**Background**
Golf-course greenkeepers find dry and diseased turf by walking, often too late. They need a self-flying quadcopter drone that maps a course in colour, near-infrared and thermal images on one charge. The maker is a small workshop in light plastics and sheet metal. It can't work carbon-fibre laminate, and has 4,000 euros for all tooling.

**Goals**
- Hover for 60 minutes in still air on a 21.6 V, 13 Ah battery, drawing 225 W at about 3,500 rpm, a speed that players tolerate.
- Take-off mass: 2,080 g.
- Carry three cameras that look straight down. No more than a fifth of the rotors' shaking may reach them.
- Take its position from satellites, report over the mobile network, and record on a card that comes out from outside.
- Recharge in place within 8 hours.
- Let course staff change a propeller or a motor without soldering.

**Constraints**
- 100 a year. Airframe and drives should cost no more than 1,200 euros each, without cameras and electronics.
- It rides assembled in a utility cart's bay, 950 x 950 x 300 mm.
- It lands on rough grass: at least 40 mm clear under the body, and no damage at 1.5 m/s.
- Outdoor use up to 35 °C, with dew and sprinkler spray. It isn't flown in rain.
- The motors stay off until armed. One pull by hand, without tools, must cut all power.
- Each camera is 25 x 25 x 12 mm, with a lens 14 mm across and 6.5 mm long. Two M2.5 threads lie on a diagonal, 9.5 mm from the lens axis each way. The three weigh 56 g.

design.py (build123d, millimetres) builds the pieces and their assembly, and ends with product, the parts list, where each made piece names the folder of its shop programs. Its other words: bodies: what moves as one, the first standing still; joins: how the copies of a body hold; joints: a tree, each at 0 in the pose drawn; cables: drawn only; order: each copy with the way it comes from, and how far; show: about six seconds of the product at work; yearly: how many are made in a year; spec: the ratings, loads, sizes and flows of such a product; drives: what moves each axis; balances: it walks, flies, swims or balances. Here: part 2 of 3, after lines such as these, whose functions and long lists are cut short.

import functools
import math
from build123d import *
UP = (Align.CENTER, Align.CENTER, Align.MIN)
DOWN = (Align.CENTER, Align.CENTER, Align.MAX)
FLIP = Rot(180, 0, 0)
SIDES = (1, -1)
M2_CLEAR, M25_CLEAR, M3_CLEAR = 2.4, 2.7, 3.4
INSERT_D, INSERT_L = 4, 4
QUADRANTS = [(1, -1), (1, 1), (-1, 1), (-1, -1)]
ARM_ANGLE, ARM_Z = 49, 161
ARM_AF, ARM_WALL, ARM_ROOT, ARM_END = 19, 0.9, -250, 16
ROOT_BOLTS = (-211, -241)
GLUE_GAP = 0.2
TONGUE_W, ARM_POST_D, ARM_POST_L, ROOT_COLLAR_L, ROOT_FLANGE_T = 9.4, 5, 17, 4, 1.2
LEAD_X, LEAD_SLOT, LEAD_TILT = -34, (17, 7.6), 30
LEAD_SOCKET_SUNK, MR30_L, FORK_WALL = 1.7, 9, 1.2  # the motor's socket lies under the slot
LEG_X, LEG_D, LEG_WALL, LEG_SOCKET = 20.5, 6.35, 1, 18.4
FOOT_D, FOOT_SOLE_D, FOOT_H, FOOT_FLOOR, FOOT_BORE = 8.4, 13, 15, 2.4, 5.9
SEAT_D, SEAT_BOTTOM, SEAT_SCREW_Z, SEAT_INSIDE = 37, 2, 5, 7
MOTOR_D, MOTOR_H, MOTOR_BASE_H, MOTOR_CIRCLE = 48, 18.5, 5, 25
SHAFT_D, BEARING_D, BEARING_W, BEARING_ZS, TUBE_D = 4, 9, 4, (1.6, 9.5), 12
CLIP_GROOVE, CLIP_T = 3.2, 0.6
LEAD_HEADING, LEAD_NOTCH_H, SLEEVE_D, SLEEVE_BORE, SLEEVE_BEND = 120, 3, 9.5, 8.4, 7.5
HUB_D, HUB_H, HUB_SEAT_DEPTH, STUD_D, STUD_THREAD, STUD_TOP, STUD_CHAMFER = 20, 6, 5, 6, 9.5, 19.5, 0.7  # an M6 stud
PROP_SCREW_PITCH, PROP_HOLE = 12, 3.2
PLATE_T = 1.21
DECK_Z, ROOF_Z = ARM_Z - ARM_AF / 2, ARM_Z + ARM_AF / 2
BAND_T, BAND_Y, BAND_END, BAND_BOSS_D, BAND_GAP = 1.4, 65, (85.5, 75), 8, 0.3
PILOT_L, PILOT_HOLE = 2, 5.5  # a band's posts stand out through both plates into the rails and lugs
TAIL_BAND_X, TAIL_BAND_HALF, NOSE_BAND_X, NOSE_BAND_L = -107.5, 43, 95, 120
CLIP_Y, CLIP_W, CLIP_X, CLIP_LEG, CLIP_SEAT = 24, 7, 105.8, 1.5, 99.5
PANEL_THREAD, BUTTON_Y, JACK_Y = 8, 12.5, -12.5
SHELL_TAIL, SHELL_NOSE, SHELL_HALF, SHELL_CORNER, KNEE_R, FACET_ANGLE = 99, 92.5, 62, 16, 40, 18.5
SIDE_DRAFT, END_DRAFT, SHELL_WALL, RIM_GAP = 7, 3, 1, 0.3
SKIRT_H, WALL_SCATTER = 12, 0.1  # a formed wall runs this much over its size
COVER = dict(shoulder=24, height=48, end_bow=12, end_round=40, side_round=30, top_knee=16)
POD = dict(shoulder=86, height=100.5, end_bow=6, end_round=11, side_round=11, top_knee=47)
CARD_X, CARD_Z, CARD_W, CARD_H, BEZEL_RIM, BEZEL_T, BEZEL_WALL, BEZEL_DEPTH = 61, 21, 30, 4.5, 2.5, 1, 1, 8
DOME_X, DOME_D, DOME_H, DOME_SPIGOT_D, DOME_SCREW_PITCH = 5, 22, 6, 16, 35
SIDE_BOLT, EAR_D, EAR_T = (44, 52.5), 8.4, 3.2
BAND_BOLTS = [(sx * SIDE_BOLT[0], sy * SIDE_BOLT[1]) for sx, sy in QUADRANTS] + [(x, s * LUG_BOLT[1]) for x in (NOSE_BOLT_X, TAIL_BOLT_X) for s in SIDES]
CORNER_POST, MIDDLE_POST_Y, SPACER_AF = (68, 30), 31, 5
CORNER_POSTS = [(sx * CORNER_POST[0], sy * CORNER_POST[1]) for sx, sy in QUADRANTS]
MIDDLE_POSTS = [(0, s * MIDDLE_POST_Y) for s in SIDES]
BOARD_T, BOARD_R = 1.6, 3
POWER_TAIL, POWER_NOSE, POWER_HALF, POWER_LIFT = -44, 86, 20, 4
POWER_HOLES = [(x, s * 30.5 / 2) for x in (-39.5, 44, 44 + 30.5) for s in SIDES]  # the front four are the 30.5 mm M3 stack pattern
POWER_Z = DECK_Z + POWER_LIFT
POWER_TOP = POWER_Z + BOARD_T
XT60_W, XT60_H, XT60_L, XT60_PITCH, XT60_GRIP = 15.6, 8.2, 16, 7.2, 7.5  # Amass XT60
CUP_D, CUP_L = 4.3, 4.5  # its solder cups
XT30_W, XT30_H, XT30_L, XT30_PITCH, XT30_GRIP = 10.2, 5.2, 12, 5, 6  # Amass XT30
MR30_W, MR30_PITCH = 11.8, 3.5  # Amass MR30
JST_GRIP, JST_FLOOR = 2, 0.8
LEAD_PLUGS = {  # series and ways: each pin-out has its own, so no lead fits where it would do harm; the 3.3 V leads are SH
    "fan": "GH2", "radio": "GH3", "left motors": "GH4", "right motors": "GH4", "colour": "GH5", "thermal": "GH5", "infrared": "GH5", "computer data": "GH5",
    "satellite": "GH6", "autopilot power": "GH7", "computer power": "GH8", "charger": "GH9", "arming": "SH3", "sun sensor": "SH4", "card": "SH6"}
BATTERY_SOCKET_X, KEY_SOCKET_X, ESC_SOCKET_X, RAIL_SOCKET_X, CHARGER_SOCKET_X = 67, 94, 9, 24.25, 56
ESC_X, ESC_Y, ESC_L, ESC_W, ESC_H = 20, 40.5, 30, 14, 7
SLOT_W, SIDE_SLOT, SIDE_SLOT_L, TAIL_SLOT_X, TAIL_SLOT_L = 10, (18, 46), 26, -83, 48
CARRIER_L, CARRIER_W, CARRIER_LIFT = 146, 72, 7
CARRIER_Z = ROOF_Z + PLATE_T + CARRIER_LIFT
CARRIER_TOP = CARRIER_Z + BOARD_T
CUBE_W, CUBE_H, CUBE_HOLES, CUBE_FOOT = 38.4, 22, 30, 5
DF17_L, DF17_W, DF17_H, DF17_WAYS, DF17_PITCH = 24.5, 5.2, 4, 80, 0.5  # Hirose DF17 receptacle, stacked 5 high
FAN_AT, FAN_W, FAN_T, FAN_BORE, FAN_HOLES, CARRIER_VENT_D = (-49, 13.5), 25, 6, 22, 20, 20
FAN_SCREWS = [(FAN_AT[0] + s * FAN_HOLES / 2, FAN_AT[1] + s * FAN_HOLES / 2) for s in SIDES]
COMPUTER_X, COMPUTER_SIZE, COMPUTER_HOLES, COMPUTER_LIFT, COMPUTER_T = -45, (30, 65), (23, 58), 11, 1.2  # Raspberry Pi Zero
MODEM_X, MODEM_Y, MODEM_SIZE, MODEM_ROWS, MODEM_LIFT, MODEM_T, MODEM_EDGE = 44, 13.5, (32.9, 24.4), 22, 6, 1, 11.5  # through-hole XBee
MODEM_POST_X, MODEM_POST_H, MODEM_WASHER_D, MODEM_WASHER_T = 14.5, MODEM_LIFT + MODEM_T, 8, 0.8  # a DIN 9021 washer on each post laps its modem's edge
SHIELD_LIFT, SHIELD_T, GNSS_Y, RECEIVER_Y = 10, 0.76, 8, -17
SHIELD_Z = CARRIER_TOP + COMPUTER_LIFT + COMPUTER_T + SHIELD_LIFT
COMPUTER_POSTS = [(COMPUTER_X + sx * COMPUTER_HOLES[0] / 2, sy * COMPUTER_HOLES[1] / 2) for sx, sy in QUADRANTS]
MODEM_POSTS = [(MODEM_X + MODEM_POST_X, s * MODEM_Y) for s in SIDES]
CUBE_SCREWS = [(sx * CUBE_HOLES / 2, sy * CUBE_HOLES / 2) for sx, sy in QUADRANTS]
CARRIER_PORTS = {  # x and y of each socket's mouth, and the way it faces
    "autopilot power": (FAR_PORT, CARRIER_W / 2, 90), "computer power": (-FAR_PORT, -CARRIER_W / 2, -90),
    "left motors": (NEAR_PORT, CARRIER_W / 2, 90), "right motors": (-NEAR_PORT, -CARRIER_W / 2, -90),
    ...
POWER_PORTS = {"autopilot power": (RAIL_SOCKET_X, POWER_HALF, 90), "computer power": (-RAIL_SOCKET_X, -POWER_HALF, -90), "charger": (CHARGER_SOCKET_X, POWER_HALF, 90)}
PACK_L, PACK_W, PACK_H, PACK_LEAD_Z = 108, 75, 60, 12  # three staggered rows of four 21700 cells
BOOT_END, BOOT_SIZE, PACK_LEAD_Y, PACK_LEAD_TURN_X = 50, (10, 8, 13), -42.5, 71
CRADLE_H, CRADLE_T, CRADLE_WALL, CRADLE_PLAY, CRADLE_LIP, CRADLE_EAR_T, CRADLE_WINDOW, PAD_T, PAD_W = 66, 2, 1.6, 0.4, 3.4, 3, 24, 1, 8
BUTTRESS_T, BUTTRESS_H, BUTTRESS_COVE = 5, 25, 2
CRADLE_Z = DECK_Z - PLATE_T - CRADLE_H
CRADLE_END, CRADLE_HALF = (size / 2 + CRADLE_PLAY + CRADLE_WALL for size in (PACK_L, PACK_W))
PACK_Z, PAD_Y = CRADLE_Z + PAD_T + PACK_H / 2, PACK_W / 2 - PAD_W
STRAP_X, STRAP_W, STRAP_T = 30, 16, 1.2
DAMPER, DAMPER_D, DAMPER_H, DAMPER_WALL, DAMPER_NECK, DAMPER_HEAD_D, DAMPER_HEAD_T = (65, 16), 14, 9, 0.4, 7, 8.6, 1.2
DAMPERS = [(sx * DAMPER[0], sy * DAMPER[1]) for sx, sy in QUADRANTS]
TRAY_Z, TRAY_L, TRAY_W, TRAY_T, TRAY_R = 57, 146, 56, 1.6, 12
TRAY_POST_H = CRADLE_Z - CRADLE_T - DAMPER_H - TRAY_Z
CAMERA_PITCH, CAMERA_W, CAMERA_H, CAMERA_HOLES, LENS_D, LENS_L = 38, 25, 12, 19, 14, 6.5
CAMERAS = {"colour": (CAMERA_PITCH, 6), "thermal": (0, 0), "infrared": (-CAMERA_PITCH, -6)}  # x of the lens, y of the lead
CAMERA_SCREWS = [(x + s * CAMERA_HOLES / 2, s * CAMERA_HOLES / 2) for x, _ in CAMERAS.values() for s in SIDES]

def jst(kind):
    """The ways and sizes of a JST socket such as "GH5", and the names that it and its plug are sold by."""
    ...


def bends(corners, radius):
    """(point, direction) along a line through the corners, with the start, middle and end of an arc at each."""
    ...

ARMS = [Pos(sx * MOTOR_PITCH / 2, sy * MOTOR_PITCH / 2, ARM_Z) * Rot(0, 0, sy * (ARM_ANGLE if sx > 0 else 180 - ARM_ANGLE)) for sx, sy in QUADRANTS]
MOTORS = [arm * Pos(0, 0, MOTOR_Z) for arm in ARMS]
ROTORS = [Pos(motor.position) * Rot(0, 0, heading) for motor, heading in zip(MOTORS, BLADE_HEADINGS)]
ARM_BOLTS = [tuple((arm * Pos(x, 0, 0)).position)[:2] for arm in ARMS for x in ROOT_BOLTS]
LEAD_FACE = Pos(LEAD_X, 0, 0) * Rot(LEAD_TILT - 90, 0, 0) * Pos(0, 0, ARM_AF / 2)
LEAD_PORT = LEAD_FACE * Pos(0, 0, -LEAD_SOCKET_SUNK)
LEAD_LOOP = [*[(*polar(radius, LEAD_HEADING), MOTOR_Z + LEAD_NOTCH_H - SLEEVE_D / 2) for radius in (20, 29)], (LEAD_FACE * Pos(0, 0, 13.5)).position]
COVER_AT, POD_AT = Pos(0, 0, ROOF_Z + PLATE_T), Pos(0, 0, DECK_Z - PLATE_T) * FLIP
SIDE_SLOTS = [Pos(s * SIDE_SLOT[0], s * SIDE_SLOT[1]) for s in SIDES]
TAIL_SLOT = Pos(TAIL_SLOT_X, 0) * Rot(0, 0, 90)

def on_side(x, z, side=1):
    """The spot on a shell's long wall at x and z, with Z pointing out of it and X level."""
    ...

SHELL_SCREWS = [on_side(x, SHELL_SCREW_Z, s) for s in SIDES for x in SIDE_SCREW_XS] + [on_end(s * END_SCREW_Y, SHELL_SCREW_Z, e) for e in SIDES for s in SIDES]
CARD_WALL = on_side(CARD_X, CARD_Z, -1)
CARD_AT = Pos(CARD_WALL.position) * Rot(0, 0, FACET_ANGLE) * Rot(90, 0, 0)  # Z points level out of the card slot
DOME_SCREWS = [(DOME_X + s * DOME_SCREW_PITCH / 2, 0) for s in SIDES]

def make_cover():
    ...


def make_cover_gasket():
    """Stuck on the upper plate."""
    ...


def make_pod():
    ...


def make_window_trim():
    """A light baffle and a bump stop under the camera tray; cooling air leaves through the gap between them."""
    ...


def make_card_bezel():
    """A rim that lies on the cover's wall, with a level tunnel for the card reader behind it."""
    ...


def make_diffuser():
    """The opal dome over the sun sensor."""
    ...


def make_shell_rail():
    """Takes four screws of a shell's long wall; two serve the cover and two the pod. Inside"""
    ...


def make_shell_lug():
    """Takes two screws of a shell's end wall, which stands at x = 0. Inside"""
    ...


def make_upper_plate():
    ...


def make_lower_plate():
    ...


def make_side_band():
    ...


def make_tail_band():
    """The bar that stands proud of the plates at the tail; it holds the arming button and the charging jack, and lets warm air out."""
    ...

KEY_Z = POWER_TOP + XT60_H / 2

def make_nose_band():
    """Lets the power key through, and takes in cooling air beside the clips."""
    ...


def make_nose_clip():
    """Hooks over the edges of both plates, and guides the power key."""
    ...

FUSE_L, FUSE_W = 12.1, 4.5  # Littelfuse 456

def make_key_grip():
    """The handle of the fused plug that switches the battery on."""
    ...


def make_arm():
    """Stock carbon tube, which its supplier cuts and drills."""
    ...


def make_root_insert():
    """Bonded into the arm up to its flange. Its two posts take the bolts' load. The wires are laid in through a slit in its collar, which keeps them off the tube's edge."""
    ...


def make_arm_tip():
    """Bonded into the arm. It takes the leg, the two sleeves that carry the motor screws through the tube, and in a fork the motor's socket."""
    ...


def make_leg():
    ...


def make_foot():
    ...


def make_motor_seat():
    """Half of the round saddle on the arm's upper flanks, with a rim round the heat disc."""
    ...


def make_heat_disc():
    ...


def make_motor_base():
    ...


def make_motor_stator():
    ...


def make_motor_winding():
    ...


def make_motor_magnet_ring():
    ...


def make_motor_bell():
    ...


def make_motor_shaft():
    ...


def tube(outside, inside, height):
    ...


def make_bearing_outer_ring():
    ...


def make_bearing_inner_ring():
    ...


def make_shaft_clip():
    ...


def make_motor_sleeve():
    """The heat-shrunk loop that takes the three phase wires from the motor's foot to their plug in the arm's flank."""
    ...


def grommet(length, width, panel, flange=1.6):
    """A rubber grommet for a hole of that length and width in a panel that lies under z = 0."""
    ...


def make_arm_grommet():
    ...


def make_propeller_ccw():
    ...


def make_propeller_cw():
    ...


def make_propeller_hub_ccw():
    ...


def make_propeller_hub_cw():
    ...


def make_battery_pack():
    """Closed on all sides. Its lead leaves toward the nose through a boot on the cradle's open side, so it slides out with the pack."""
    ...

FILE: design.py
def make_cradle():
    """Three shear walls hang the pack from the frame posts. With the straps open and one rail off, it lifts over the lip and slides out at the fourth side; the cameras stay on."""
    reach, ear_y, inside = CORNER_POST[0] + 5, CORNER_POST[1] - 5, CRADLE_END - CRADLE_WALL
    gable = [(-CRADLE_WINDOW, 0), (CRADLE_WINDOW, 0), (0, CRADLE_WINDOW)]
    with BuildPart() as cradle:
        with BuildSketch():
            Rectangle(2 * (CRADLE_END + BUTTRESS_T), 2 * CRADLE_HALF)
            RectangleRounded(2 * DAMPER[0] + DAMPER_D, 2 * DAMPER[1] + DAMPER_D, DAMPER_D / 2)
            with GridLocations(inside - 2, 0, 2, 1):
                RectangleRounded(inside - 10, 2 * PAD_Y - PAD_W, 6, mode=Mode.SUBTRACT)
            with Locations(*DAMPERS):
                Circle(DAMPER_NECK / 2, mode=Mode.SUBTRACT)
        extrude(amount=-CRADLE_T)
        for sx in SIDES:  # a buttress at the foot of each end wall, where the pack bends it across its layers in a landing
            with BuildSketch(Plane.XZ):
                buttress = [(inside - BUTTRESS_COVE, 0), (CRADLE_END + BUTTRESS_T, 0), (CRADLE_END, BUTTRESS_H), (inside, BUTTRESS_H), (inside, BUTTRESS_COVE)]
                Polygon(*[(sx * x, z) for x, z in buttress][::sx], align=None)
            extrude(amount=CRADLE_HALF, both=True)
        with BuildSketch(Plane.YZ):
            Polygon(*gable, align=None)
        extrude(amount=reach, both=True, mode=Mode.SUBTRACT)
        for x in (inside, -CRADLE_END):  # the end walls
            with BuildSketch(Plane.YZ.offset(x)):
                Rectangle(2 * CRADLE_HALF, CRADLE_H, align=(Align.CENTER, Align.MIN))
                Polygon(*gable, align=None, mode=Mode.SUBTRACT)
                Polygon(*[(y, CRADLE_H - z) for y, z in reversed(gable)], align=None, mode=Mode.SUBTRACT)
            extrude(amount=CRADLE_WALL)
        with BuildSketch(Plane.XZ.offset(-CRADLE_HALF)):  # the back wall
            Rectangle(2 * CRADLE_END, CRADLE_H, align=(Align.CENTER, Align.MIN))
            Polygon((inside, CRADLE_H), (-inside, CRADLE_H), (0, CRADLE_H - CRADLE_WINDOW - 4), align=None, mode=Mode.SUBTRACT)
        extrude(amount=CRADLE_WALL)
        with Locations((0, -CRADLE_HALF)):
            Box(2 * CRADLE_END, CRADLE_WALL, CRADLE_LIP, align=(Align.CENTER, Align.MIN, Align.MIN))
        for sx, sy in QUADRANTS:  # an ear under each post, between a web and a gusset
            for y, foot in ((CRADLE_HALF - CRADLE_WALL / 2, 0), (ear_y, CRADLE_H - CRADLE_WINDOW)):
                with BuildSketch(Plane.XZ.offset(-sy * y)):
                    web = [(CRADLE_END, foot), (reach, CRADLE_H - CRADLE_EAR_T), (reach, CRADLE_H), (CRADLE_END, CRADLE_H)]
                    Polygon(*[(sx * x, z) for x, z in web][::sx], align=None)
                extrude(amount=CRADLE_WALL / 2, both=True)
            with Locations((sx * (CRADLE_END + reach) / 2, sy * (ear_y + CRADLE_HALF) / 2, CRADLE_H)):
                Box(reach - CRADLE_END, CRADLE_HALF - ear_y, CRADLE_EAR_T, align=DOWN)
        with Locations(*[(*at, CRADLE_H) for at in CORNER_POSTS]):
            Cylinder(M3_CLEAR / 2 + 0.1, CRADLE_EAR_T, align=DOWN, mode=Mode.SUBTRACT)
    return cradle.part


def make_cradle_pad():
    with BuildPart() as pad:
        with BuildSketch():
            RectangleRounded(PACK_L - 6, PAD_W, 2)
        extrude(amount=PAD_T)
    return pad.part


def make_strap():
    top = PAD_T + PACK_H
    with BuildPart() as strap:
        with BuildSketch(Plane.YZ):
            inside = Polygon((CRADLE_HALF, -CRADLE_T), (CRADLE_HALF, top), (-PACK_W / 2, top), (-CRADLE_HALF, CRADLE_LIP), (-CRADLE_HALF, -CRADLE_T), align=None)
            offset(amount=STRAP_T)
            add(inside, mode=Mode.SUBTRACT)
        extrude(amount=STRAP_W / 2, both=True)
    return strap.part


TRAY_RIB, TRAY_RIB_H, STOOL_SPAN = 1.6, 10, 9.6


def make_camera_tray():
    """Hangs by four stools on the dampers. It is larger than the pod's window, so it can't drop out."""
    with BuildPart() as tray:
        with BuildSketch():
            RectangleRounded(TRAY_L, TRAY_W, TRAY_R)
        extrude(amount=TRAY_T)
        with GridLocations(0, 2 * DAMPER[1] + STOOL_SPAN + TRAY_RIB, 1, 2):  # ribs from stool to stool
            Box(2 * DAMPER[0], TRAY_RIB, TRAY_RIB_H, align=UP)
        with Locations(*[(*at, TRAY_T) for at in DAMPERS]):
            Box(STOOL_SPAN + 1, STOOL_SPAN + 2 * TRAY_RIB, TRAY_POST_H - TRAY_T, align=UP)
            Box(STOOL_SPAN + 1, STOOL_SPAN, TRAY_POST_H - TRAY_T - CRADLE_T, align=UP, mode=Mode.SUBTRACT)
            Cylinder(DAMPER_NECK / 2, TRAY_POST_H, align=UP, mode=Mode.SUBTRACT)
        with GridLocations(CAMERA_PITCH, 0, len(CAMERAS), 1):
            Cylinder(LENS_D / 2 + 0.25, TRAY_T, align=UP, mode=Mode.SUBTRACT)
        with Locations(*CAMERA_SCREWS):
            Cylinder(M25_CLEAR / 2 + 0.1, TRAY_T, align=UP, mode=Mode.SUBTRACT)
    return tray.part


LEVEL = Rot(0, 90, 0) * Rot(0, 0, 90)  # lays a socket on its side, mouth toward +X
CAMERA_PORTS = {name: Pos(-9, y, CAMERA_H + jst(LEAD_PLUGS[name])["height"] / 2) * Rot(0, 0, 180) * LEVEL for name, (_, y) in CAMERAS.items()}


def camera(name):
    """A cased module that looks down through an M12 lens, with its lead's socket on its back."""
    with BuildPart() as part:
        with BuildSketch():
            RectangleRounded(CAMERA_W, CAMERA_W, 2)
        extrude(amount=CAMERA_H)
        Cylinder(LENS_D / 2, LENS_L, align=DOWN)
        with Locations((0, 0, -LENS_L)):
            Cone(LENS_D / 2 - 1.2, 3, 1.5, align=UP, mode=Mode.SUBTRACT)
        with Locations(CAMERA_PORTS[name]):
            add(make_signal_socket(LEAD_PLUGS[name]))
        with Locations(*[(s * CAMERA_HOLES / 2, s * CAMERA_HOLES / 2) for s in SIDES]):
            Cylinder(1.25, 6, align=UP, mode=Mode.SUBTRACT)
    return part.part


def make_colour_camera():
    return camera("colour")


def make_thermal_camera():
    return camera("thermal")


def make_infrared_camera():
    return camera("infrared")


def make_damper():
    """A hollow ball, buttoned through a plate at each end. Four of 0.25 N/mm hang the 80 g tray at 18 Hz: a tenth of the rotors' 58 Hz gets through."""
    neck, bore, end = DAMPER_NECK / 2, DAMPER_NECK / 2 - 1, DAMPER_H / 2
    button = [(neck, end), (neck, end + CRADLE_T), (DAMPER_HEAD_D / 2, end + CRADLE_T), (neck, end + CRADLE_T + DAMPER_HEAD_T), (bore, end + CRADLE_T + DAMPER_HEAD_T), (bore, end - DAMPER_WALL)]
    with BuildPart() as damper:
        with BuildSketch(Plane.XZ):
            with BuildLine():
                for s in SIDES:
                    Polyline((neck + 0.5, s * end), *[(r, s * z) for r, z in button], (neck + 0.5, s * (end - DAMPER_WALL)))
                for wall in (0, DAMPER_WALL):
                    ThreePointArc((neck + 0.5, end - wall), (DAMPER_D / 2 - wall, 0), (neck + 0.5, wall - end))
            make_face()
        revolve(axis=Axis.Z)
    return damper.part


# ---------------------------------------------------------------- boards and modules

BOARD_HOLE = 3.2
KEY_PINS_X, OUTLET_PINS_Y, OUTLET_MOUTH_Y = KEY_SOCKET_X - 16.4, POWER_HALF - 13, POWER_HALF + 1


def make_power_board():
    with BuildPart() as board:
        with BuildSketch():
            with Locations(((POWER_TAIL + POWER_NOSE) / 2, 0)):
                RectangleRounded(POWER_NOSE - POWER_TAIL, 2 * POWER_HALF, BOARD_R)
            with Locations(*POWER_HOLES):
                Circle(BOARD_HOLE / 2, mode=Mode.SUBTRACT)
            for x, d in ((BATTERY_SOCKET_X, 4.5), (KEY_PINS_X, 2.7)):  # the pins of the XT60 and XT30 sockets
                with Locations((x, 0)), GridLocations(0, XT60_PITCH, 1, 2):
                    Circle(d / 2, mode=Mode.SUBTRACT)
            with GridLocations(2 * ESC_SOCKET_X, 2 * OUTLET_PINS_Y, 2, 2), GridLocations(XT30_PITCH, 0, 2, 1):
                Circle(1.9 / 2, mode=Mode.SUBTRACT)
        extrude(amount=BOARD_T)
    return board.part


def make_carrier_board():
    with BuildPart() as board:
        with BuildSketch():
            RectangleRounded(CARRIER_L, CARRIER_W, BOARD_R)
            with Locations(*CORNER_POSTS, *MIDDLE_POSTS):
                Circle(BOARD_HOLE / 2, mode=Mode.SUBTRACT)
            with Locations(*CUBE_SCREWS, *COMPUTER_POSTS, *MODEM_POSTS):
                Circle(M25_CLEAR / 2, mode=Mode.SUBTRACT)
            with Locations(FAN_AT):  # the fan blows through it onto the computer
                Circle(CARRIER_VENT_D / 2, mode=Mode.SUBTRACT)
        extrude(amount=BOARD_T)
    return board.part


DF17_WALL, DF17_FLOOR = 0.8, 1.5


def make_autopilot_socket():
    with BuildPart() as part:
        Box(DF17_W, DF17_L, DF17_H, align=UP)
        with Locations((0, 0, DF17_FLOOR)):
            Box(DF17_W - 2 * DF17_WALL, DF17_L - 2 * DF17_WALL, DF17_H, align=UP, mode=Mode.SUBTRACT)
    return part.part


def make_autopilot():
    with BuildPart() as cube:
        with BuildSketch(Plane.XY.offset(CUBE_FOOT)) as case:
            Rectangle(CUBE_W, CUBE_W)
            chamfer(case.vertices(), 3)
        extrude(amount=CUBE_H - CUBE_FOOT)
        chamfer(cube.edges().group_by(Axis.Z)[-1], 1.5)
        with Locations((0, 0, CUBE_FOOT)):  # its Hirose DF17 header
            Box(DF17_W - 2 * DF17_WALL, DF17_L - 2 * DF17_WALL, CUBE_FOOT - DF17_FLOOR - 0.3, align=DOWN)
        with Locations(*CUBE_SCREWS):
            Cylinder(2.5, CUBE_FOOT, align=UP)
            Cylinder(1.25, 6, align=UP, mode=Mode.SUBTRACT)
    return cube.part


HEADER_X, USB_YS, USB_SHELL, USB_GRIP = COMPUTER_HOLES[0] / 2, (-8.9, -21.5), (6.9, 1.9), 3.5  # micro-USB B: data, then power
USB_PORTS = [Pos(-COMPUTER_SIZE[0] / 2 - 1, y, COMPUTER_T + 1.3) * Rot(0, 0, 180) * LEVEL for y in USB_YS]


def make_computer():
    with BuildPart() as computer:
        with BuildSketch():
            RectangleRounded(*COMPUTER_SIZE, 3)
            with GridLocations(*COMPUTER_HOLES, 2, 2):
                Circle(M25_CLEAR / 2, mode=Mode.SUBTRACT)
        extrude(amount=COMPUTER_T)
        with Locations((HEADER_X, 0)):  # 2 x 20 pins at 2.54 in their socket
            Box(5, 51, COMPUTER_LIFT, align=DOWN)
        with Locations((-1, 5, COMPUTER_T)):
            Box(16, 16, 2.5, align=UP)
            with GridLocations(0, 3, 1, 6):  # the processor's heat sink
                Box(16, 1, 7, align=UP)
            with GridLocations(0, 36, 1, 2):
                Box(12, 11, 1.3, align=UP)
        with Locations(*USB_PORTS):
            Box(7.5, 2.6, 5.5, align=DOWN)
            Box(*USB_SHELL, USB_GRIP, align=DOWN, mode=Mode.SUBTRACT)
    return computer.part


USB_BODY = (15, 6, 8)


def make_usb_plug():
    """An angled micro-B plug, wired to make the computer the host; its lead leaves toward +X."""
    with BuildPart() as part:
        with Locations((2, 0, 1)):
            Box(*USB_BODY, align=UP)
        fillet(part.edges().filter_by(Axis.X), 1.5)
        with Locations((0, 0, 1)):
            Box(USB_SHELL[0] + PLUG_TIGHT, USB_SHELL[1] + PLUG_TIGHT, USB_GRIP + 1, align=DOWN)
    return part.part


def make_fan():
    with BuildPart() as fan:
        with BuildSketch():
            RectangleRounded(FAN_W, FAN_W, 2.5)
            Circle(FAN_BORE / 2 + 0.5, mode=Mode.SUBTRACT)
            Circle(6)
            with GridLocations(FAN_HOLES, FAN_HOLES, 2, 2):
                Circle(1.5, mode=Mode.SUBTRACT)
        extrude(amount=FAN_T)
        with Locations((0, 0, FAN_T)), PolarLocations(FAN_BORE / 2 - 2, 4, start_angle=45):  # struts
            Box(7, 1, 1, align=DOWN)
        with PolarLocations(FAN_BORE / 2 - 2.7, 7):  # blades
            with Locations(Pos(0, 0, 2.5) * Rot(35, 0, 0)):
                Box(5.6, 4.5, 0.5)
    return fan.part


MODEM_PINS_X, MODEM_AERIAL = -4, (MODEM_EDGE - 1.5, 7, MODEM_T + 1.5)


def modem(can_length):
    """A radio module with the XBee's two rows of ten pins at 2 mm, drawn in their sockets."""
    with BuildPart() as part:
        with BuildSketch(), Locations((MODEM_EDGE, 0)):
            RectangleRounded(*MODEM_SIZE, 1, align=(Align.MAX, Align.CENTER))
        extrude(amount=MODEM_T)
        with Locations((MODEM_PINS_X, 0)):
            Box(can_length, 18, MODEM_T + 2.5, align=UP)
            with GridLocations(0, MODEM_ROWS, 1, 2):
                Box(20, 2, MODEM_LIFT, align=DOWN)
        with Locations(MODEM_AERIAL):
            Cylinder(1.2, 1.5, align=DOWN)
    return part.part


def make_cellular_modem():
    return modem(24)


def make_network_modem():
    return modem(16)


def make_shield_plate():
    """The satellite antenna's ground plane; it screens it from the computer below."""
    with BuildPart() as plate:
        with BuildSketch():
            RectangleRounded(COMPUTER_SIZE[0] + 2, COMPUTER_SIZE[1] + 2, 4)
            with GridLocations(*COMPUTER_HOLES, 2, 2):
                Circle(M25_CLEAR / 2 + 0.1, mode=Mode.SUBTRACT)
        extrude(amount=SHIELD_T)
    return plate.part


GNSS_W, RECEIVER_L, READER_L = 28, 24, 26


def make_satellite_receiver():
    with BuildPart() as receiver:
        Box(GNSS_W, GNSS_W, 4, align=UP)
        with BuildSketch(Plane.XY.offset(4)):  # the ceramic patch
            RectangleRounded(25, 25, 2)
        extrude(amount=4)
    return receiver.part


def make_radio_receiver():
    with BuildPart() as receiver:
        Box(RECEIVER_L, 12, 4.5, align=UP)
        fillet(receiver.edges().filter_by(Axis.X), 1)
    return receiver.part


def make_card_reader():
    with BuildPart() as reader:
        with BuildSketch(Plane.XY.offset(-1)):
            SlotOverall(CARD_W - 2 * GLUE_GAP, CARD_H - 2 * GLUE_GAP)
        extrude(amount=1 - READER_L)
        Box(24.4, 2.4, READER_L - 2, align=DOWN, mode=Mode.SUBTRACT)  # takes an SD card, 24 x 2.1
    return reader.part


SENSOR_D, SENSOR_H = 20, 5


def make_sun_sensor():
    with BuildPart() as sensor:
        with BuildSketch():
            Circle(SENSOR_D / 2)
            SlotCenterToCenter(DOME_SCREW_PITCH, 8)
            with GridLocations(DOME_SCREW_PITCH, 0, 2, 1):
                Circle(1.5, mode=Mode.SUBTRACT)
        extrude(amount=-SENSOR_H)
        Cylinder(5, 2, align=DOWN, mode=Mode.SUBTRACT)
    return sensor.part


FILM_T = 0.3


def make_film_antenna():
    with BuildPart() as film:
        with BuildSketch():
            RectangleRounded(28, 9, 1)
        extrude(amount=-FILM_T)
    return film.part


PANEL_DEPTH = 13


def make_arming_button():
    with BuildPart() as button:
        Cylinder(PANEL_THREAD / 2, PANEL_DEPTH, align=DOWN)
        Cylinder(PANEL_THREAD / 2 + 1, 0.5, align=UP)
        Cylinder(PANEL_THREAD / 2 - 1, 1, align=UP)
    return button.part


def make_charging_jack():
    """Takes a 5.5 x 2.1 barrel plug."""
    with BuildPart() as jack:
        Cylinder(5, 2, align=UP)
        Cylinder(PANEL_THREAD / 2, 8, align=DOWN)
        Cylinder(3.25, PANEL_DEPTH, align=DOWN)
        with Locations((0, 0, -7)):
            add(tube(5.7, 2, 9), mode=Mode.SUBTRACT)
    return jack.part


def make_jack_cap():
    with BuildPart() as cap:
        Cylinder(5, 1.2, align=UP)
        with Locations(FLIP):
            add(tube(5.8, 3, 4))
    return cap.part


def keyed(width, height):
    """A plug's section, with two cut corners so that it fits one way only."""
    with BuildSketch() as section:
        Rectangle(width, height)
        chamfer(section.vertices().group_by(Axis.X)[0], height / 4)
    return section.sketch


SHROUD_WALLS, PLUG_TIGHT = 1.4, 0.04


def socket(width, height, length, grip):
    """A shroud whose mouth is at z = 0, facing up."""
    with BuildPart() as part:
        extrude(keyed(width, height), -length)
        extrude(keyed(width - SHROUD_WALLS, height - SHROUD_WALLS), -grip, mode=Mode.SUBTRACT)
    return part.part


def plug(width, height, grip, back):
    with BuildPart() as part:
        extrude(keyed(width - SHROUD_WALLS + PLUG_TIGHT, height - SHROUD_WALLS + PLUG_TIGHT), -grip)
        extrude(keyed(width, height), back)
    return part.part


def lying_socket(width, height, length, grip, pitch, reach, pin):
    """A socket that lies on a board; its two pins bend down through it, reach behind the mouth."""
    with BuildPart() as part:
        add(socket(width, height, length, grip))
        with Locations(*[(s * pitch / 2, 0, -length) for s in SIDES]):
            Box(pin + 0.2, pin + 0.2, reach - length + pin / 2 + 0.1, align=DOWN)
        with Locations(*[Pos(s * pitch / 2, 0, -reach) * Rot(90, 0, 0) for s in SIDES]):
            Cylinder(pin / 2, height / 2 + BOARD_T + 1, align=UP)
    return part.part


def make_battery_socket():
    with BuildPart() as part:
        add(socket(XT60_W, XT60_H, XT60_L, XT60_GRIP))
        with Locations(*[(s * XT60_PITCH / 2, 0, -XT60_L) for s in SIDES]):
            Cylinder(2.1, BOARD_T + 1, align=DOWN)
    return part.part


def make_key_socket():
    return lying_socket(XT60_W, XT60_H, XT60_L - 2, XT60_GRIP, XT60_PITCH, KEY_SOCKET_X - KEY_PINS_X, 2.4)


def make_key_fuse():
    with BuildPart() as fuse:
        Box(FUSE_L, FUSE_W, FUSE_W, align=UP)
    return fuse.part


def make_xt60_plug():
    with BuildPart() as part:
        add(plug(XT60_W, XT60_H, XT60_GRIP, XT60_GRIP))
        with BuildSketch(Plane.XY.offset(XT60_GRIP)):  # two open solder cups
            with GridLocations(XT60_PITCH, 0, 2, 1):
                Circle(CUP_D / 2)
            Rectangle(XT60_W, CUP_D, align=(Align.CENTER, Align.MIN), mode=Mode.SUBTRACT)
        extrude(amount=CUP_L)
    return part.part


def make_controller_socket():
    return lying_socket(XT30_W, XT30_H, XT30_L, XT30_GRIP, XT30_PITCH, OUTLET_MOUTH_Y - OUTLET_PINS_Y, 1.6)


def make_arm_socket():
    return socket(MR30_W, XT30_H, MR30_L, XT30_GRIP)


def make_xt30_plug():
    return plug(XT30_W, XT30_H, XT30_GRIP, XT30_GRIP)


def make_motor_plug():
    return plug(MR30_W, XT30_H, XT30_GRIP, XT30_GRIP)


def make_signal_socket(kind):
    size = jst(kind)
    return socket(size["width"], size["height"], size["length"], size["length"] - JST_FLOOR)


def make_signal_plug(kind):
    size = jst(kind)
    return plug(size["width"], size["height"], size["length"] - JST_FLOOR, JST_GRIP)


ESC_PORT = Pos(ESC_L, 0, ESC_H - XT30_H / 2) * LEVEL


def make_speed_controller():
    with BuildPart() as esc:
        Box(ESC_L - 8, ESC_W, 3.6, align=(Align.MIN, Align.CENTER, Align.MIN))
        Box(ESC_L, ESC_W, ESC_H - XT30_H, align=(Align.MIN, Align.CENTER, Align.MIN))
        with Locations((10, 0)), GridLocations(0, 2.7, 1, 5):  # cooling fins
            Box(16, 1, ESC_H, align=UP)
        with Locations(ESC_PORT):
            add(make_arm_socket())
    return esc.part


def make_side_grommet():
    return grommet(SIDE_SLOT_L, SLOT_W, PLATE_T)


def make_tail_grommet():
    return grommet(TAIL_SLOT_L, SLOT_W, PLATE_T)


# ---------------------------------------------------------------- standard parts

def screw(d, length, head_d, head_h, rim_h, key):
    """A domed or flat head with a hexagon socket of that key, or a cross recess if key is 0."""
    with BuildPart() as part:
        with BuildSketch(Plane.XZ):
            with BuildLine():
                crown = (head_d / 2 - 1.6 * (head_h - rim_h) ** 0.5 * head_d / 5.7, head_h)
                Polyline(crown, (0, head_h), (0, -length), (0.38 * d, -length), (d / 2, 0.12 * d - length), (d / 2, 0), (head_d / 2, 0), (head_d / 2, rim_h))
                RadiusArc(crown, (head_d / 2, rim_h), head_d * 0.6)
            make_face()
        revolve(axis=Axis.Z)
        with BuildSketch(Plane.XY.offset(head_h)):
            if key:
                RegularPolygon(key / 2, 6, major_radius=False)
            else:
                Rectangle(d, d / 5)
                Rectangle(d / 5, d)
        extrude(amount=-0.6 * head_h, mode=Mode.SUBTRACT)
    return part.part


def button_screw(length):
    return screw(3, length, 5.7, 1.65, 0.25, 2)


def cap_screw(length):
    return screw(3, length, 5.5, 3, 2.9, 2.5)


PANEL_NUT_T, WASHER_M3_T = 2, 0.5


def make_panel_nut():
    with BuildPart() as nut:
        with BuildSketch():
            RegularPolygon(10 / 2, 6, major_radius=False)
            Circle(PANEL_THREAD / 2, mode=Mode.SUBTRACT)
        extrude(amount=PANEL_NUT_T)
    return nut.part


STUD_L = 6


def spacer(d, length, tapped=None):
    """A hexagon spacer: tapped through, or tapped so deep from the top with a stud below."""
    with BuildPart() as part:
        with BuildSketch():
            RegularPolygon((d + SPACER_AF - 3) / 2, 6, major_radius=False)
        extrude(amount=length)
        if tapped:
            Cylinder(d / 2, STUD_L, align=DOWN)
        with Locations((0, 0, length)):
            Cylinder(d / 2, tapped or length, align=DOWN, mode=Mode.SUBTRACT)
    return part.part


def make_insert():
    with BuildPart() as insert:
        Cylinder(INSERT_D / 2, INSERT_L, align=DOWN)
        Cylinder(1.5, INSERT_L, align=DOWN, mode=Mode.SUBTRACT)
    return insert.part


# ---------------------------------------------------------------- places of the electrics

def port(x, y, heading, board_top, height):
    return Pos(x, y, board_top + height / 2) * Rot(0, 0, heading) * LEVEL


UPPER_PORTS = {name: port(*at, CARRIER_TOP, jst(LEAD_PLUGS[name])["height"]) for name, at in CARRIER_PORTS.items()}
LOWER_PORTS = {name: port(*at, POWER_TOP, jst(LEAD_PLUGS[name])["height"]) for name, at in POWER_PORTS.items()}
SIGNAL_PORTS = {kind: [at for name, at in (*LOWER_PORTS.items(), *UPPER_PORTS.items()) if LEAD_PLUGS[name] == kind] for kind in LEAD_PLUGS.values()}
SUPPLY_PORTS = [port(sx * ESC_SOCKET_X, sy * OUTLET_MOUTH_Y, 90 * sy, POWER_TOP, XT30_H) for sx, sy in QUADRANTS]
KEY_PORT = port(KEY_SOCKET_X, 0, 0, POWER_TOP, XT60_H)
BATTERY_PORT = Pos(BATTERY_SOCKET_X, 0, POWER_Z - XT60_L) * Rot(0, 0, 90) * FLIP
CONTROLLERS = [Pos(sx * ESC_X, sy * ESC_Y, DECK_Z) * Rot(0, 0, 90 - 90 * sx) for sx, sy in QUADRANTS]
MODEMS = [Pos(MODEM_X, s * MODEM_Y, CARRIER_TOP + MODEM_LIFT) for s in SIDES]
GNSS_AT, RECEIVER_AT = (Pos(COMPUTER_X, y, SHIELD_Z + SHIELD_T) for y in (GNSS_Y, RECEIVER_Y))
FILMS = [COVER_AT * on_side(x, 17, side) * Pos(0, 0, -SHELL_WALL - 0.03) for x, side in ((61, 1), (0, -1), (-62, -1))]
CAMERA_AT = {name: Pos(x, 0, TRAY_Z + TRAY_T) for name, (x, _) in CAMERAS.items()}
CAMERA_SOCKETS = {name: at * CAMERA_PORTS[name] for name, at in CAMERA_AT.items()}
COMPUTER_AT = Pos(COMPUTER_X, 0, CARRIER_TOP + COMPUTER_LIFT)
USB_AT, JACK_AT = COMPUTER_AT * USB_PORTS[0], Pos(TAIL_BAND_X, JACK_Y, ARM_Z) * Rot(0, -90, 0)


if __name__ == "__main__":
    cover, pod, window_trim, card_bezel, diffuser = make_cover(), make_pod(), make_window_trim(), make_card_bezel(), make_diffuser()
    shell_rail, shell_lug, side_band, nose_clip = make_shell_rail(), make_shell_lug(), make_side_band(), make_nose_clip()
    arm, root_insert, arm_tip, leg, foot, arm_grommet = make_arm(), make_root_insert(), make_arm_tip(), make_leg(), make_foot(), make_arm_grommet()
    motor_seat, heat_disc, motor_base, stator, winding = make_motor_seat(), make_heat_disc(), make_motor_base(), make_motor_stator(), make_motor_winding()
    magnet_ring, bell, shaft, shaft_clip, sleeve = make_motor_magnet_ring(), make_motor_bell(), make_motor_shaft(), make_shaft_clip(), make_motor_sleeve()
    outer_ring, inner_ring = make_bearing_outer_ring(), make_bearing_inner_ring()
    prop_ccw, prop_cw, hub_ccw, hub_cw = make_propeller_ccw(), make_propeller_cw(), make_propeller_hub_ccw(), make_propeller_hub_cw()
    cradle_pad, strap, damper, arm_socket = make_cradle_pad(), make_strap(), make_damper(), make_arm_socket()
    esc, motor_plug, controller_socket, xt30_plug, xt60_plug, panel_nut = make_speed_controller(), make_motor_plug(), make_controller_socket(), make_xt30_plug(), make_xt60_plug(), make_panel_nut()
    signal_socket, signal_plug = ({kind: make(kind) for kind in SIGNAL_PORTS} for make in (make_signal_socket, make_signal_plug))
    film, side_grommet, tail_grommet = make_film_antenna(), make_side_grommet(), make_tail_grommet()
    m3x5, m3x6, m3x10, m3x25 = (button_screw(length) for length in (5, 6, 10, 25))
    hub_screw, washer, screw_sleeve = cap_screw(10), tube(7, 3.2, WASHER_M3_T), tube(ARM_POST_D, 3.2, ARM_POST_L)
    m25x6, nylon_screw, tapping_screw = screw(2.5, 6, 4.7, 1.4, 0.2, 1.5), screw(3, 6, 5.6, 2.4, 1.1, 0), screw(2.2, 9.5, 4.2, 1.8, 1, 0)
    insert, root_post, band_post = make_insert(), tube(ARM_POST_D, 3, ARM_POST_L), tube(ARM_POST_D, 3, ARM_AF + 2 * PILOT_L)
    frame_post, carrier_spacer, shield_spacer = spacer(3, ARM_AF), spacer(3, CARRIER_LIFT, 4), spacer(2.5, SHIELD_LIFT, 6.5)

    power_spacer, computer_spacer, modem_spacer = tube(6, 3, POWER_LIFT), tube(5.1, 2.5, COMPUTER_LIFT), tube(5.1, 2.5, MODEM_POST_H)
    modem_washer = tube(MODEM_WASHER_D, M25_CLEAR, MODEM_WASHER_T)
    shells, below, above, crown = (COVER_AT, POD_AT), DECK_Z - PLATE_T, ROOF_Z + PLATE_T, COVER["height"]
    lugs = (Pos(SHELL_NOSE - SHELL_WALL, 0), Pos(SHELL_WALL - SHELL_TAIL, 0) * Rot(0, 0, 180))
    props = [rotor * Pos(0, 0, MOTOR_H) for rotor in ROTORS]
    assembly = Compound(children=[
        Pos(0, 0, below) * make_lower_plate(),  # Lower plate-1
        Pos(0, 0, ROOF_Z) * make_upper_plate(),  # Upper plate-1
        *[Pos(0, 0, DECK_Z) * Rot(0, 0, turn) * side_band for turn in (0, 180)],  # Side band
        Pos(0, 0, DECK_Z) * make_tail_band(),  # Tail band-1
        Pos(0, 0, DECK_Z) * make_nose_band(),  # Nose band-1
        *[Pos(0, s * CLIP_Y, ARM_Z) * nose_clip for s in SIDES],  # Nose clip
        *[Pos(CLIP_SEAT, s * CLIP_Y, ARM_Z) * LEVEL * tapping_screw for s in SIDES],  # Clip screw
        *[Pos(*at, DECK_Z) * frame_post for at in CORNER_POSTS + MIDDLE_POSTS],  # Frame post
        *[Pos(*at, below) * FLIP * m3x6 for at in MIDDLE_POSTS + POWER_HOLES],  # Deck screw
        *[shell * Rot(0, 0, turn) * shell_rail for shell in shells for turn in (0, 180)],  # Shell rail
        *[shell * at * shell_lug for shell in shells for at in lugs],  # Shell lug
        *[Pos(*at, DECK_Z - PILOT_L) * band_post for at in BAND_BOLTS],  # Band post
        *[Pos(*at, z) * turn * m3x10 for z, turn in ((above + EAR_T, Rot()), (below - EAR_T, FLIP)) for at in BAND_BOLTS],  # Band bolt
        COVER_AT * make_cover_gasket(),  # Cover gasket-1
        COVER_AT * cover,  # Cover-1
        POD_AT * pod,  # Pod-1
        *[shell * at * Pos(0, 0, -SHELL_WALL - 0.1) * insert for shell in shells for at in SHELL_SCREWS],  # Shell insert
        *[shell * at * Pos(0, 0, WALL_SCATTER) * nylon_screw for shell in shells for at in SHELL_SCREWS],  # Shell screw
        POD_AT * Pos(0, 0, POD["height"] - SHELL_WALL) * FLIP * window_trim,  # Window trim-1
        COVER_AT * CARD_WALL * card_bezel,  # Card bezel-1
        COVER_AT * CARD_AT * make_card_reader(),  # Card reader-1
        COVER_AT * Pos(DOME_X, 0, crown + WALL_SCATTER) * diffuser,  # Diffuser-1
        COVER_AT * Pos(DOME_X, 0, crown - SHELL_WALL) * make_sun_sensor(),  # Sun sensor-1
        *[COVER_AT * Pos(*at, crown + WALL_SCATTER) * nylon_screw for at in DOME_SCREWS],  # Sensor screw
        *[at * film for at in FILMS],  # Film antenna
        *[at * arm for at in ARMS],  # Arm
        *[at * Pos(sum(ROOT_BOLTS) / 2, 0, 0) * root_insert for at in ARMS],  # Root insert
        *[Pos(*at, ARM_Z - ARM_POST_L / 2) * root_post for at in ARM_BOLTS],  # Root post
        *[Pos(*at, below) * FLIP * m3x10 for at in ARM_BOLTS],  # Lower arm screw
        *[Pos(*at, above) * m3x10 for at in ARM_BOLTS],  # Upper arm screw
        *[at * LEAD_FACE * arm_grommet for at in ARMS],  # Arm grommet
        *[at * LEAD_PORT * arm_socket for at in ARMS],  # Arm socket
        *[at * LEAD_PORT * motor_plug for at in ARMS],  # Lead plug
        *[at * arm_tip for at in ARMS[:2]],  # Green arm tip
        *[at * arm_tip for at in ARMS[2:]],  # Black arm tip
        *[at * Pos(LEG_X, 0, FOOT_FLOOR - ARM_Z) * leg for at in ARMS],  # Leg
        *[at * Pos(LEG_X, 0, -ARM_Z) * foot for at in ARMS],  # Foot
        *[at * Pos(s * MOTOR_CIRCLE / 2, 0, -ARM_POST_L / 2) * screw_sleeve for at in ARMS for s in SIDES],  # Tip spacer
        *[at * Rot(0, 0, turn) * motor_seat for at in ARMS for turn in (0, 180)],  # Motor seat
        *[at * Pos(0, 0, ARM_AF / 2) * heat_disc for at in ARMS],  # Heat disc
        *[at * Pos(0, s * MOTOR_CIRCLE / 2, SEAT_SCREW_Z) * FLIP * m3x10 for at in ARMS for s in SIDES],  # Seat screw
        *[at * Pos(s * MOTOR_CIRCLE / 2, 0, -ARM_AF / 2) * FLIP * washer for at in ARMS for s in SIDES],  # Arm washer
        *[at * Pos(s * MOTOR_CIRCLE / 2, 0, -ARM_AF / 2 - WASHER_M3_T) * FLIP * m3x25 for at in ARMS for s in SIDES],  # Motor screw
        *[at * motor_base for at in MOTORS],  # Motor base
        *[at * stator for at in MOTORS],  # Motor stator
        *[at * winding for at in MOTORS],  # Motor winding
        *[at * sleeve for at in ARMS],  # Motor lead sleeve
        *[at * Pos(0, 0, z) * outer_ring for at in MOTORS for z in BEARING_ZS],  # Motor bearing outer ring
        *[at * Pos(0, 0, z) * inner_ring for at in ROTORS for z in BEARING_ZS],  # Motor bearing inner ring
        *[at * shaft for at in ROTORS],  # Motor shaft
        *[at * Pos(0, 0, BEARING_ZS[0] - CLIP_T) * shaft_clip for at in ROTORS],  # Motor shaft clip
        *[at * magnet_ring for at in ROTORS],  # Motor rotor ring
        *[at * bell for at in ROTORS],  # Motor bell
        *[at * hub_ccw for at in props[0::2]],  # Propeller hub CCW
        *[at * hub_cw for at in props[1::2]],  # Propeller hub CW
        *[at * prop_ccw for at in props[0::2]],  # Propeller CCW
        *[at * prop_cw for at in props[1::2]],  # Propeller CW
        *[at * Pos(s * PROP_SCREW_PITCH / 2, 0, HUB_H) * hub_screw for at in props for s in SIDES],  # Propeller screw
        Pos(0, 0, POWER_Z) * make_power_board(),  # Power board-1
        *[Pos(*at, DECK_Z) * power_spacer for at in POWER_HOLES],  # Power spacer
        BATTERY_PORT * make_battery_socket(),  # Battery socket-1
        BATTERY_PORT * xt60_plug,  # Battery plug-1
        KEY_PORT * make_key_socket(),  # Key socket-1
        KEY_PORT * xt60_plug,  # Key plug-1
        KEY_PORT * Pos(0, FUSE_W / 2, XT60_GRIP) * make_key_fuse(),  # Key fuse-1
        Pos(0, 0, KEY_Z) * make_key_grip(),  # Key grip-1
        *[at * controller_socket for at in SUPPLY_PORTS],  # Controller socket
        *[at * xt30_plug for at in SUPPLY_PORTS],  # Controller plug
        *[at * esc for at in CONTROLLERS],  # Speed controller
        *[at * ESC_PORT * motor_plug for at in CONTROLLERS],  # Motor plug
        *[at * signal_socket["GH2"] for at in SIGNAL_PORTS["GH2"]],  # Signal socket GH2
        *[at * signal_socket["GH3"] for at in SIGNAL_PORTS["GH3"]],  # Signal socket GH3
        *[at * signal_socket["GH4"] for at in SIGNAL_PORTS["GH4"]],  # Signal socket GH4
        *[at * signal_socket["GH5"] for at in SIGNAL_PORTS["GH5"]],  # Signal socket GH5
        *[at * signal_socket["GH6"] for at in SIGNAL_PORTS["GH6"]],  # Signal socket GH6
        *[at * signal_socket["GH7"] for at in SIGNAL_PORTS["GH7"]],  # Signal socket GH7
        *[at * signal_socket["GH8"] for at in SIGNAL_PORTS["GH8"]],  # Signal socket GH8
        *[at * signal_socket["GH9"] for at in SIGNAL_PORTS["GH9"]],  # Signal socket GH9
        *[at * signal_socket["SH3"] for at in SIGNAL_PORTS["SH3"]],  # Signal socket SH3
        *[at * signal_socket["SH4"] for at in SIGNAL_PORTS["SH4"]],  # Signal socket SH4
        *[at * signal_socket["SH6"] for at in SIGNAL_PORTS["SH6"]],  # Signal socket SH6
        *[at * signal_plug["GH2"] for at in SIGNAL_PORTS["GH2"]],  # Signal plug GH2
        *[at * signal_plug["GH3"] for at in SIGNAL_PORTS["GH3"]],  # Signal plug GH3
        *[at * signal_plug["GH4"] for at in SIGNAL_PORTS["GH4"]],  # Signal plug GH4
        *[at * signal_plug["GH5"] for at in SIGNAL_PORTS["GH5"]],  # Signal plug GH5
        *[at * signal_plug["GH6"] for at in SIGNAL_PORTS["GH6"]],  # Signal plug GH6
        *[at * signal_plug["GH7"] for at in SIGNAL_PORTS["GH7"]],  # Signal plug GH7
        *[at * signal_plug["GH8"] for at in SIGNAL_PORTS["GH8"]],  # Signal plug GH8
        *[at * signal_plug["GH9"] for at in SIGNAL_PORTS["GH9"]],  # Signal plug GH9
        *[at * signal_plug["SH3"] for at in SIGNAL_PORTS["SH3"]],  # Signal plug SH3
        *[at * signal_plug["SH4"] for at in SIGNAL_PORTS["SH4"]],  # Signal plug SH4
        *[at * signal_plug["SH6"] for at in SIGNAL_PORTS["SH6"]],  # Signal plug SH6
        Pos(TAIL_BAND_X, BUTTON_Y, ARM_Z) * Rot(0, -90, 0) * make_arming_button(),  # Arming button-1
        Pos(TAIL_BAND_X + BAND_T, BUTTON_Y, ARM_Z) * LEVEL * panel_nut,  # Button nut-1
        JACK_AT * make_charging_jack(),  # Charging jack-1
        JACK_AT * Pos(0, 0, 2) * make_jack_cap(),  # Jack cap-1
        Pos(TAIL_BAND_X + BAND_T, JACK_Y, ARM_Z) * LEVEL * panel_nut,  # Jack nut-1
        *[Pos(0, 0, above) * at * side_grommet for at in SIDE_SLOTS],  # Side grommet
        *[Pos(0, 0, z) * TAIL_SLOT * tail_grommet for z in (DECK_Z, above)],  # Tail grommet
        Pos(*FAN_AT, above) * make_fan(),  # Fan-1
        *[Pos(*at, ROOF_Z) * FLIP * m3x6 for at in FAN_SCREWS],  # Fan screw
        *[Pos(*at, above) * carrier_spacer for at in CORNER_POSTS + MIDDLE_POSTS],  # Carrier spacer
        Pos(0, 0, CARRIER_Z) * make_carrier_board(),  # Carrier board-1
        *[Pos(*at, CARRIER_TOP) * m3x5 for at in CORNER_POSTS + MIDDLE_POSTS],  # Carrier screw
        Pos(0, 0, CARRIER_TOP) * make_autopilot_socket(),  # Autopilot socket-1
        Pos(0, 0, CARRIER_TOP) * make_autopilot(),  # Autopilot-1
        *[Pos(*at, CARRIER_Z) * FLIP * m25x6 for at in CUBE_SCREWS],  # Autopilot screw
        *[Pos(*at, CARRIER_TOP) * computer_spacer for at in COMPUTER_POSTS],  # Computer spacer
        COMPUTER_AT * make_computer(),  # Computer-1
        USB_AT * make_usb_plug(),  # USB plug-1
        *[Pos(*at, SHIELD_Z - SHIELD_LIFT) * shield_spacer for at in COMPUTER_POSTS],  # Shield spacer
        Pos(COMPUTER_X, 0, SHIELD_Z) * make_shield_plate(),  # Shield plate-1
        *[Pos(*at, SHIELD_Z + SHIELD_T) * m25x6 for at in COMPUTER_POSTS],  # Shield screw
        GNSS_AT * make_satellite_receiver(),  # Satellite receiver-1
        RECEIVER_AT * make_radio_receiver(),  # Radio receiver-1
        *[Pos(*at, CARRIER_TOP) * modem_spacer for at in MODEM_POSTS],  # Modem spacer
        MODEMS[0] * make_cellular_modem(),  # Cellular modem-1
        MODEMS[1] * make_network_modem(),  # Network modem-1
        *[Pos(*at, CARRIER_TOP + MODEM_POST_H) * modem_washer for at in MODEM_POSTS],  # Modem washer
        *[Pos(*at, CARRIER_TOP + MODEM_POST_H + MODEM_WASHER_T) * m25x6 for at in MODEM_POSTS],  # Modem screw
        Pos(0, 0, PACK_Z) * make_battery_pack(),  # Battery pack-1
        Pos(0, 0, CRADLE_Z) * make_cradle(),  # Cradle-1
        *[Pos(*at, below - CRADLE_EAR_T) * FLIP * m3x10 for at in CORNER_POSTS],  # Cradle screw
        *[Pos(0, s * PAD_Y, CRADLE_Z) * cradle_pad for s in SIDES],  # Cradle pad
        *[Pos(s * STRAP_X, 0, CRADLE_Z) * strap for s in SIDES],  # Strap
        *[Pos(*at, TRAY_Z + TRAY_POST_H + DAMPER_H / 2) * damper for at in DAMPERS],  # Damper
        Pos(0, 0, TRAY_Z) * make_camera_tray(),  # Camera tray-1
        CAMERA_AT["colour"] * make_colour_camera(),  # Colour camera-1
        CAMERA_AT["thermal"] * make_thermal_camera(),  # Thermal camera-1
        CAMERA_AT["infrared"] * make_infrared_camera(),  # Infrared camera-1
        *[at * signal_plug[LEAD_PLUGS[name]] for name, at in CAMERA_SOCKETS.items()],  # Camera plug
        *[Pos(*at, TRAY_Z) * FLIP * m25x6 for at in CAMERA_SCREWS],  # Camera screw
    ])


# ---------------------------------------------------------------- wiring

def spot(place, x=0, y=0, z=0):
    return (place * Pos(x, y, z)).position


def cable(d, colour, *corners, bend=None):
    path = bends(corners, bend or 3.3 * d)
    return {"d": d, "finish": f"{colour} rubber", "through": [["frame", [round(v, 2) for v in point], [round(v, 3) for v in way]] for point, way in path]}


def into(place, reach, across=0):
    """The corner in front of a signal plug, and the plug's back."""
    return spot(place, across, 0, JST_GRIP + reach), spot(place, across, 0, JST_GRIP)


def level(point, z):
    return point.X, point.Y, z


def motor_wires():
    for (sx, sy), arm, controller in zip(QUADRANTS, ARMS, CONTROLLERS):
        beside = -sx * sy * (TONGUE_W / 2 + 1)
        inside = [(LEAD_X - 30, 0, 0), (ROOT_BOLTS[0] + 40, 0, 0), (ROOT_BOLTS[0] + 15, beside, 0), (ARM_ROOT - 4.5, beside, 0)]
        for k, colour in zip((-1, 0, 1), ("black", "red", "yellow")):
            lead, pin = arm * LEAD_PORT * Pos(k * (MR30_PITCH - 0.5), 0), controller * ESC_PORT * Pos(k * sx * sy * MR30_PITCH, 0, XT30_GRIP)
            loop, run = ([spot(arm, *(Vector(p) + Vector(0, 0, 2 * k))) for p in points] for points in (LEAD_LOOP[:2], inside))
            yield cable(1.7, colour, *loop, spot(arm, *LEAD_LOOP[2]) + along(lead, k, -k, k), spot(lead, z=XT30_GRIP), bend=SLEEVE_BEND)
            yield cable(1.7, colour, spot(lead, z=-MR30_L), spot(lead, 0, 0.8 * k, -MR30_L - 5.8), *run, spot(pin, z=9), spot(pin), bend=5.2)


def controller_wires():
    for (sx, sy), supply, controller in zip(QUADRANTS, SUPPLY_PORTS, CONTROLLERS):
        for s, colour in zip(SIDES, ("black", "red")):
            start = spot(supply, s * XT30_PITCH / 2, 0, XT30_GRIP)
            y = sy * (ESC_Y + (3 if abs(start.X) < ESC_SOCKET_X else -3))
            yield cable(2.3, colour, start, (start.X, y, start.Z), (sx * ESC_X, y, DECK_Z + 2))
        corner, end = into(UPPER_PORTS["left motors" if sy > 0 else "right motors"], SIDE_SLOT[1] - CARRIER_W / 2 - JST_GRIP, -1.3 * sx * sy)
        yield cable(1.3, "white", (sx * ESC_X, corner.Y, DECK_Z + 2), level(corner, DECK_Z + 2), corner, end)


def battery_wires():
    boot, high = PACK_Z - PACK_H / 2 + PACK_LEAD_Z, ARM_Z + 5
    for s, colour in zip(SIDES, ("red", "black")):
        cup, low = spot(BATTERY_PORT, s * XT60_PITCH / 2, 0, XT60_GRIP + CUP_L), boot - s * XT60_PITCH / 2
        yield cable(3.5, colour, cup, level(cup, low), (PACK_LEAD_TURN_X, PACK_LEAD_Y, low), (BOOT_END, PACK_LEAD_Y, low))  # round the edge of the cradle's nose wall
        y, (corner, end) = JACK_Y + 1.2 * s, into(LOWER_PORTS["charger"], 8 + s, -s)
        turn = CHARGER_SOCKET_X - 15 - s
        yield cable(1.6, colour, (TAIL_BAND_X + PANEL_DEPTH, y, ARM_Z), (-60, y, ARM_Z), (-42, s, high), (turn, s, high), (turn, corner.Y, ARM_Z), corner, end)


def signal_leads():
    reach = SIDE_SLOT[1] - CARRIER_W / 2 - JST_GRIP
    for name in ("autopilot power", "computer power"):
        lower, (corner, end) = LOWER_PORTS[name], into(UPPER_PORTS[name], reach)
        over = ARM_Z + 2.5
        yield cable(2.4, "red", spot(lower, z=JST_GRIP), spot(lower, z=7), level(spot(lower, z=13), over), level(corner, over), corner, end)
    for name, at in CAMERA_SOCKETS.items():
        for s, colour in zip(SIDES, ("red", "black")):
            start, over = spot(at, s, 0, JST_GRIP), CRADLE_Z - CRADLE_T - 4
            corner, end = into(UPPER_PORTS[name], -TAIL_SLOT_X - CARRIER_L / 2 - JST_GRIP, s)
            yield cable(1.8, colour, start, start - Vector(3, 0, 0), (start.X - 14, start.Y, over), (corner.X, start.Y, over), (corner.X, start.Y, PACK_Z - 20), level(corner, PACK_Z + 15), corner, end)
    for s, colour in zip(SIDES, ("red", "black")):
        corner, end = into(UPPER_PORTS["arming"], -TAIL_SLOT_X - CARRIER_L / 2 - JST_GRIP, s)
        yield cable(1.6, colour, (TAIL_BAND_X + PANEL_DEPTH, BUTTON_Y - s, ARM_Z), level(corner, ARM_Z), corner, end)
        corner, end = into(UPPER_PORTS["fan"], 6, s)
        start = (end.X, FAN_AT[1] + FAN_W / 2, ROOF_Z + PLATE_T + FAN_T / 2)
        yield cable(1, colour, start, level(corner, start[2]), corner, end)
    start, (corner, end) = spot(USB_AT, 2 + USB_BODY[0] / 2, 0, 1 + USB_BODY[2] / 2), into(UPPER_PORTS["computer data"], 10)
    yield cable(2.4, "black", start, (start.X, corner.Y + 5, start.Z), corner, end)
    for name, start in (("satellite", spot(GNSS_AT, GNSS_W / 2, 0, 2)), ("radio", spot(RECEIVER_AT, RECEIVER_L / 2, 0, 3.3))):
        corner, end = into(UPPER_PORTS[name], reach)
        yield cable(1.8, "black", start, (corner.X, start.Y, start.Z), level(corner, start.Z), corner, end)
    # The leads to the cover have loops, so that it lifts 70 mm or more before they are unplugged.
    sensor = spot(COVER_AT, DOME_X, SENSOR_D / 2, COVER["height"] - SHELL_WALL - 3)
    corner, end = into(UPPER_PORTS["sun sensor"], reach)
    yield cable(1.6, "black", sensor, sensor + Vector(0, 10, 0), (46, 22, SHIELD_Z + 5), (46, 40, SHIELD_Z), level(corner, SHIELD_Z - 2), corner, end)
    reader = COVER_AT * CARD_AT
    corner, end = into(UPPER_PORTS["card"], 7)
    height = reader.position.Z
    yield cable(1.6, "grey", spot(reader, z=-READER_L), spot(reader, z=-3 * READER_L), level(corner, height), corner, end)


def antenna_leads():
    cellular, network = (spot(at, *MODEM_AERIAL) for at in MODEMS)
    radio = spot(RECEIVER_AT, -RECEIVER_L / 2, 0, 3.3)
    low, high = SHIELD_Z - 5, SHIELD_Z - 2
    ways = [[cellular, level(cellular, low), (24, 28, low), (30, 44, low - 5)],
            [network, level(network, high), (76, -18, high), (60, -36, high), (30, -36, high)],
            [radio, radio - Vector(11, 0, 0), (-80, 10, low), (-84, -20, low - 3)]]
    for way, film in zip(ways, FILMS):
        yield cable(1.1, "grey", *way, spot(film, z=-9), spot(film, z=-FILM_T))


# ---------------------------------------------------------------- pieces, joins and order

def made(folder, material, finish):
    return {"folder": folder, "material": material, "finish": finish}


def bought(name, finish, material, grams, *threads):
    return {"bought": name, "finish": finish, "material": material, "grams": grams, **({"threads": list(threads)} if threads else {})}


def thread(d, start, end, at=(0, 0), male=False, pitch=None):
    return {"male": male, "d": d, "pitch": pitch or {6: 1, 3: 0.5, 2.5: 0.45}[d], "from": [*at, start], "to": [*at, end]}


def copies(name, *numbers):
    return [f"{name}-{n}" for n in numbers]


def first(name, count, skip=0):
    return copies(name, *range(skip + 1, skip + count + 1))


def pair(name, k):
    return first(name, 2, 2 * k - 2)


def signal_copies(part, ports):
    """The copies of the "socket" or the "plug" at a board's ports."""
    return [f"Signal {part} {LEAD_PLUGS[name]}-{SIGNAL_PORTS[LEAD_PLUGS[name]].index(at) + 1}" for name, at in ports.items()]


def put(names, way=None, travel=40):
    step = {"put": [names] if isinstance(names, str) else names}
    return {**step, "from": [round(v, 4) for v in way], "travel": travel} if way is not None else step


def group(name, *steps):
    return {"group": name, "steps": list(steps)}


def along(place, x=0, y=0, z=0):
    return spot(place, x, y, z) - place.position


GREEN, BLACK, WHITE, CARBON = "#45ab78 plastic", "#202023 plastic", "#f4f4f2 plastic", "#232325 plastic"
DYED = "#232325 anodised"
MOTOR = "outrunner motor 4107 KV320, 18 slots 24 poles, 22 V 10 A, on two 684ZZ ball bearings"
ROTOR_NUMBERS = (1, 2, 3, 4)
TIPS = first("Green arm tip", 2) + first("Black arm tip", 2)
HUBS = ["Propeller hub CCW-1", "Propeller hub CW-1", "Propeller hub CCW-2", "Propeller hub CW-2"]
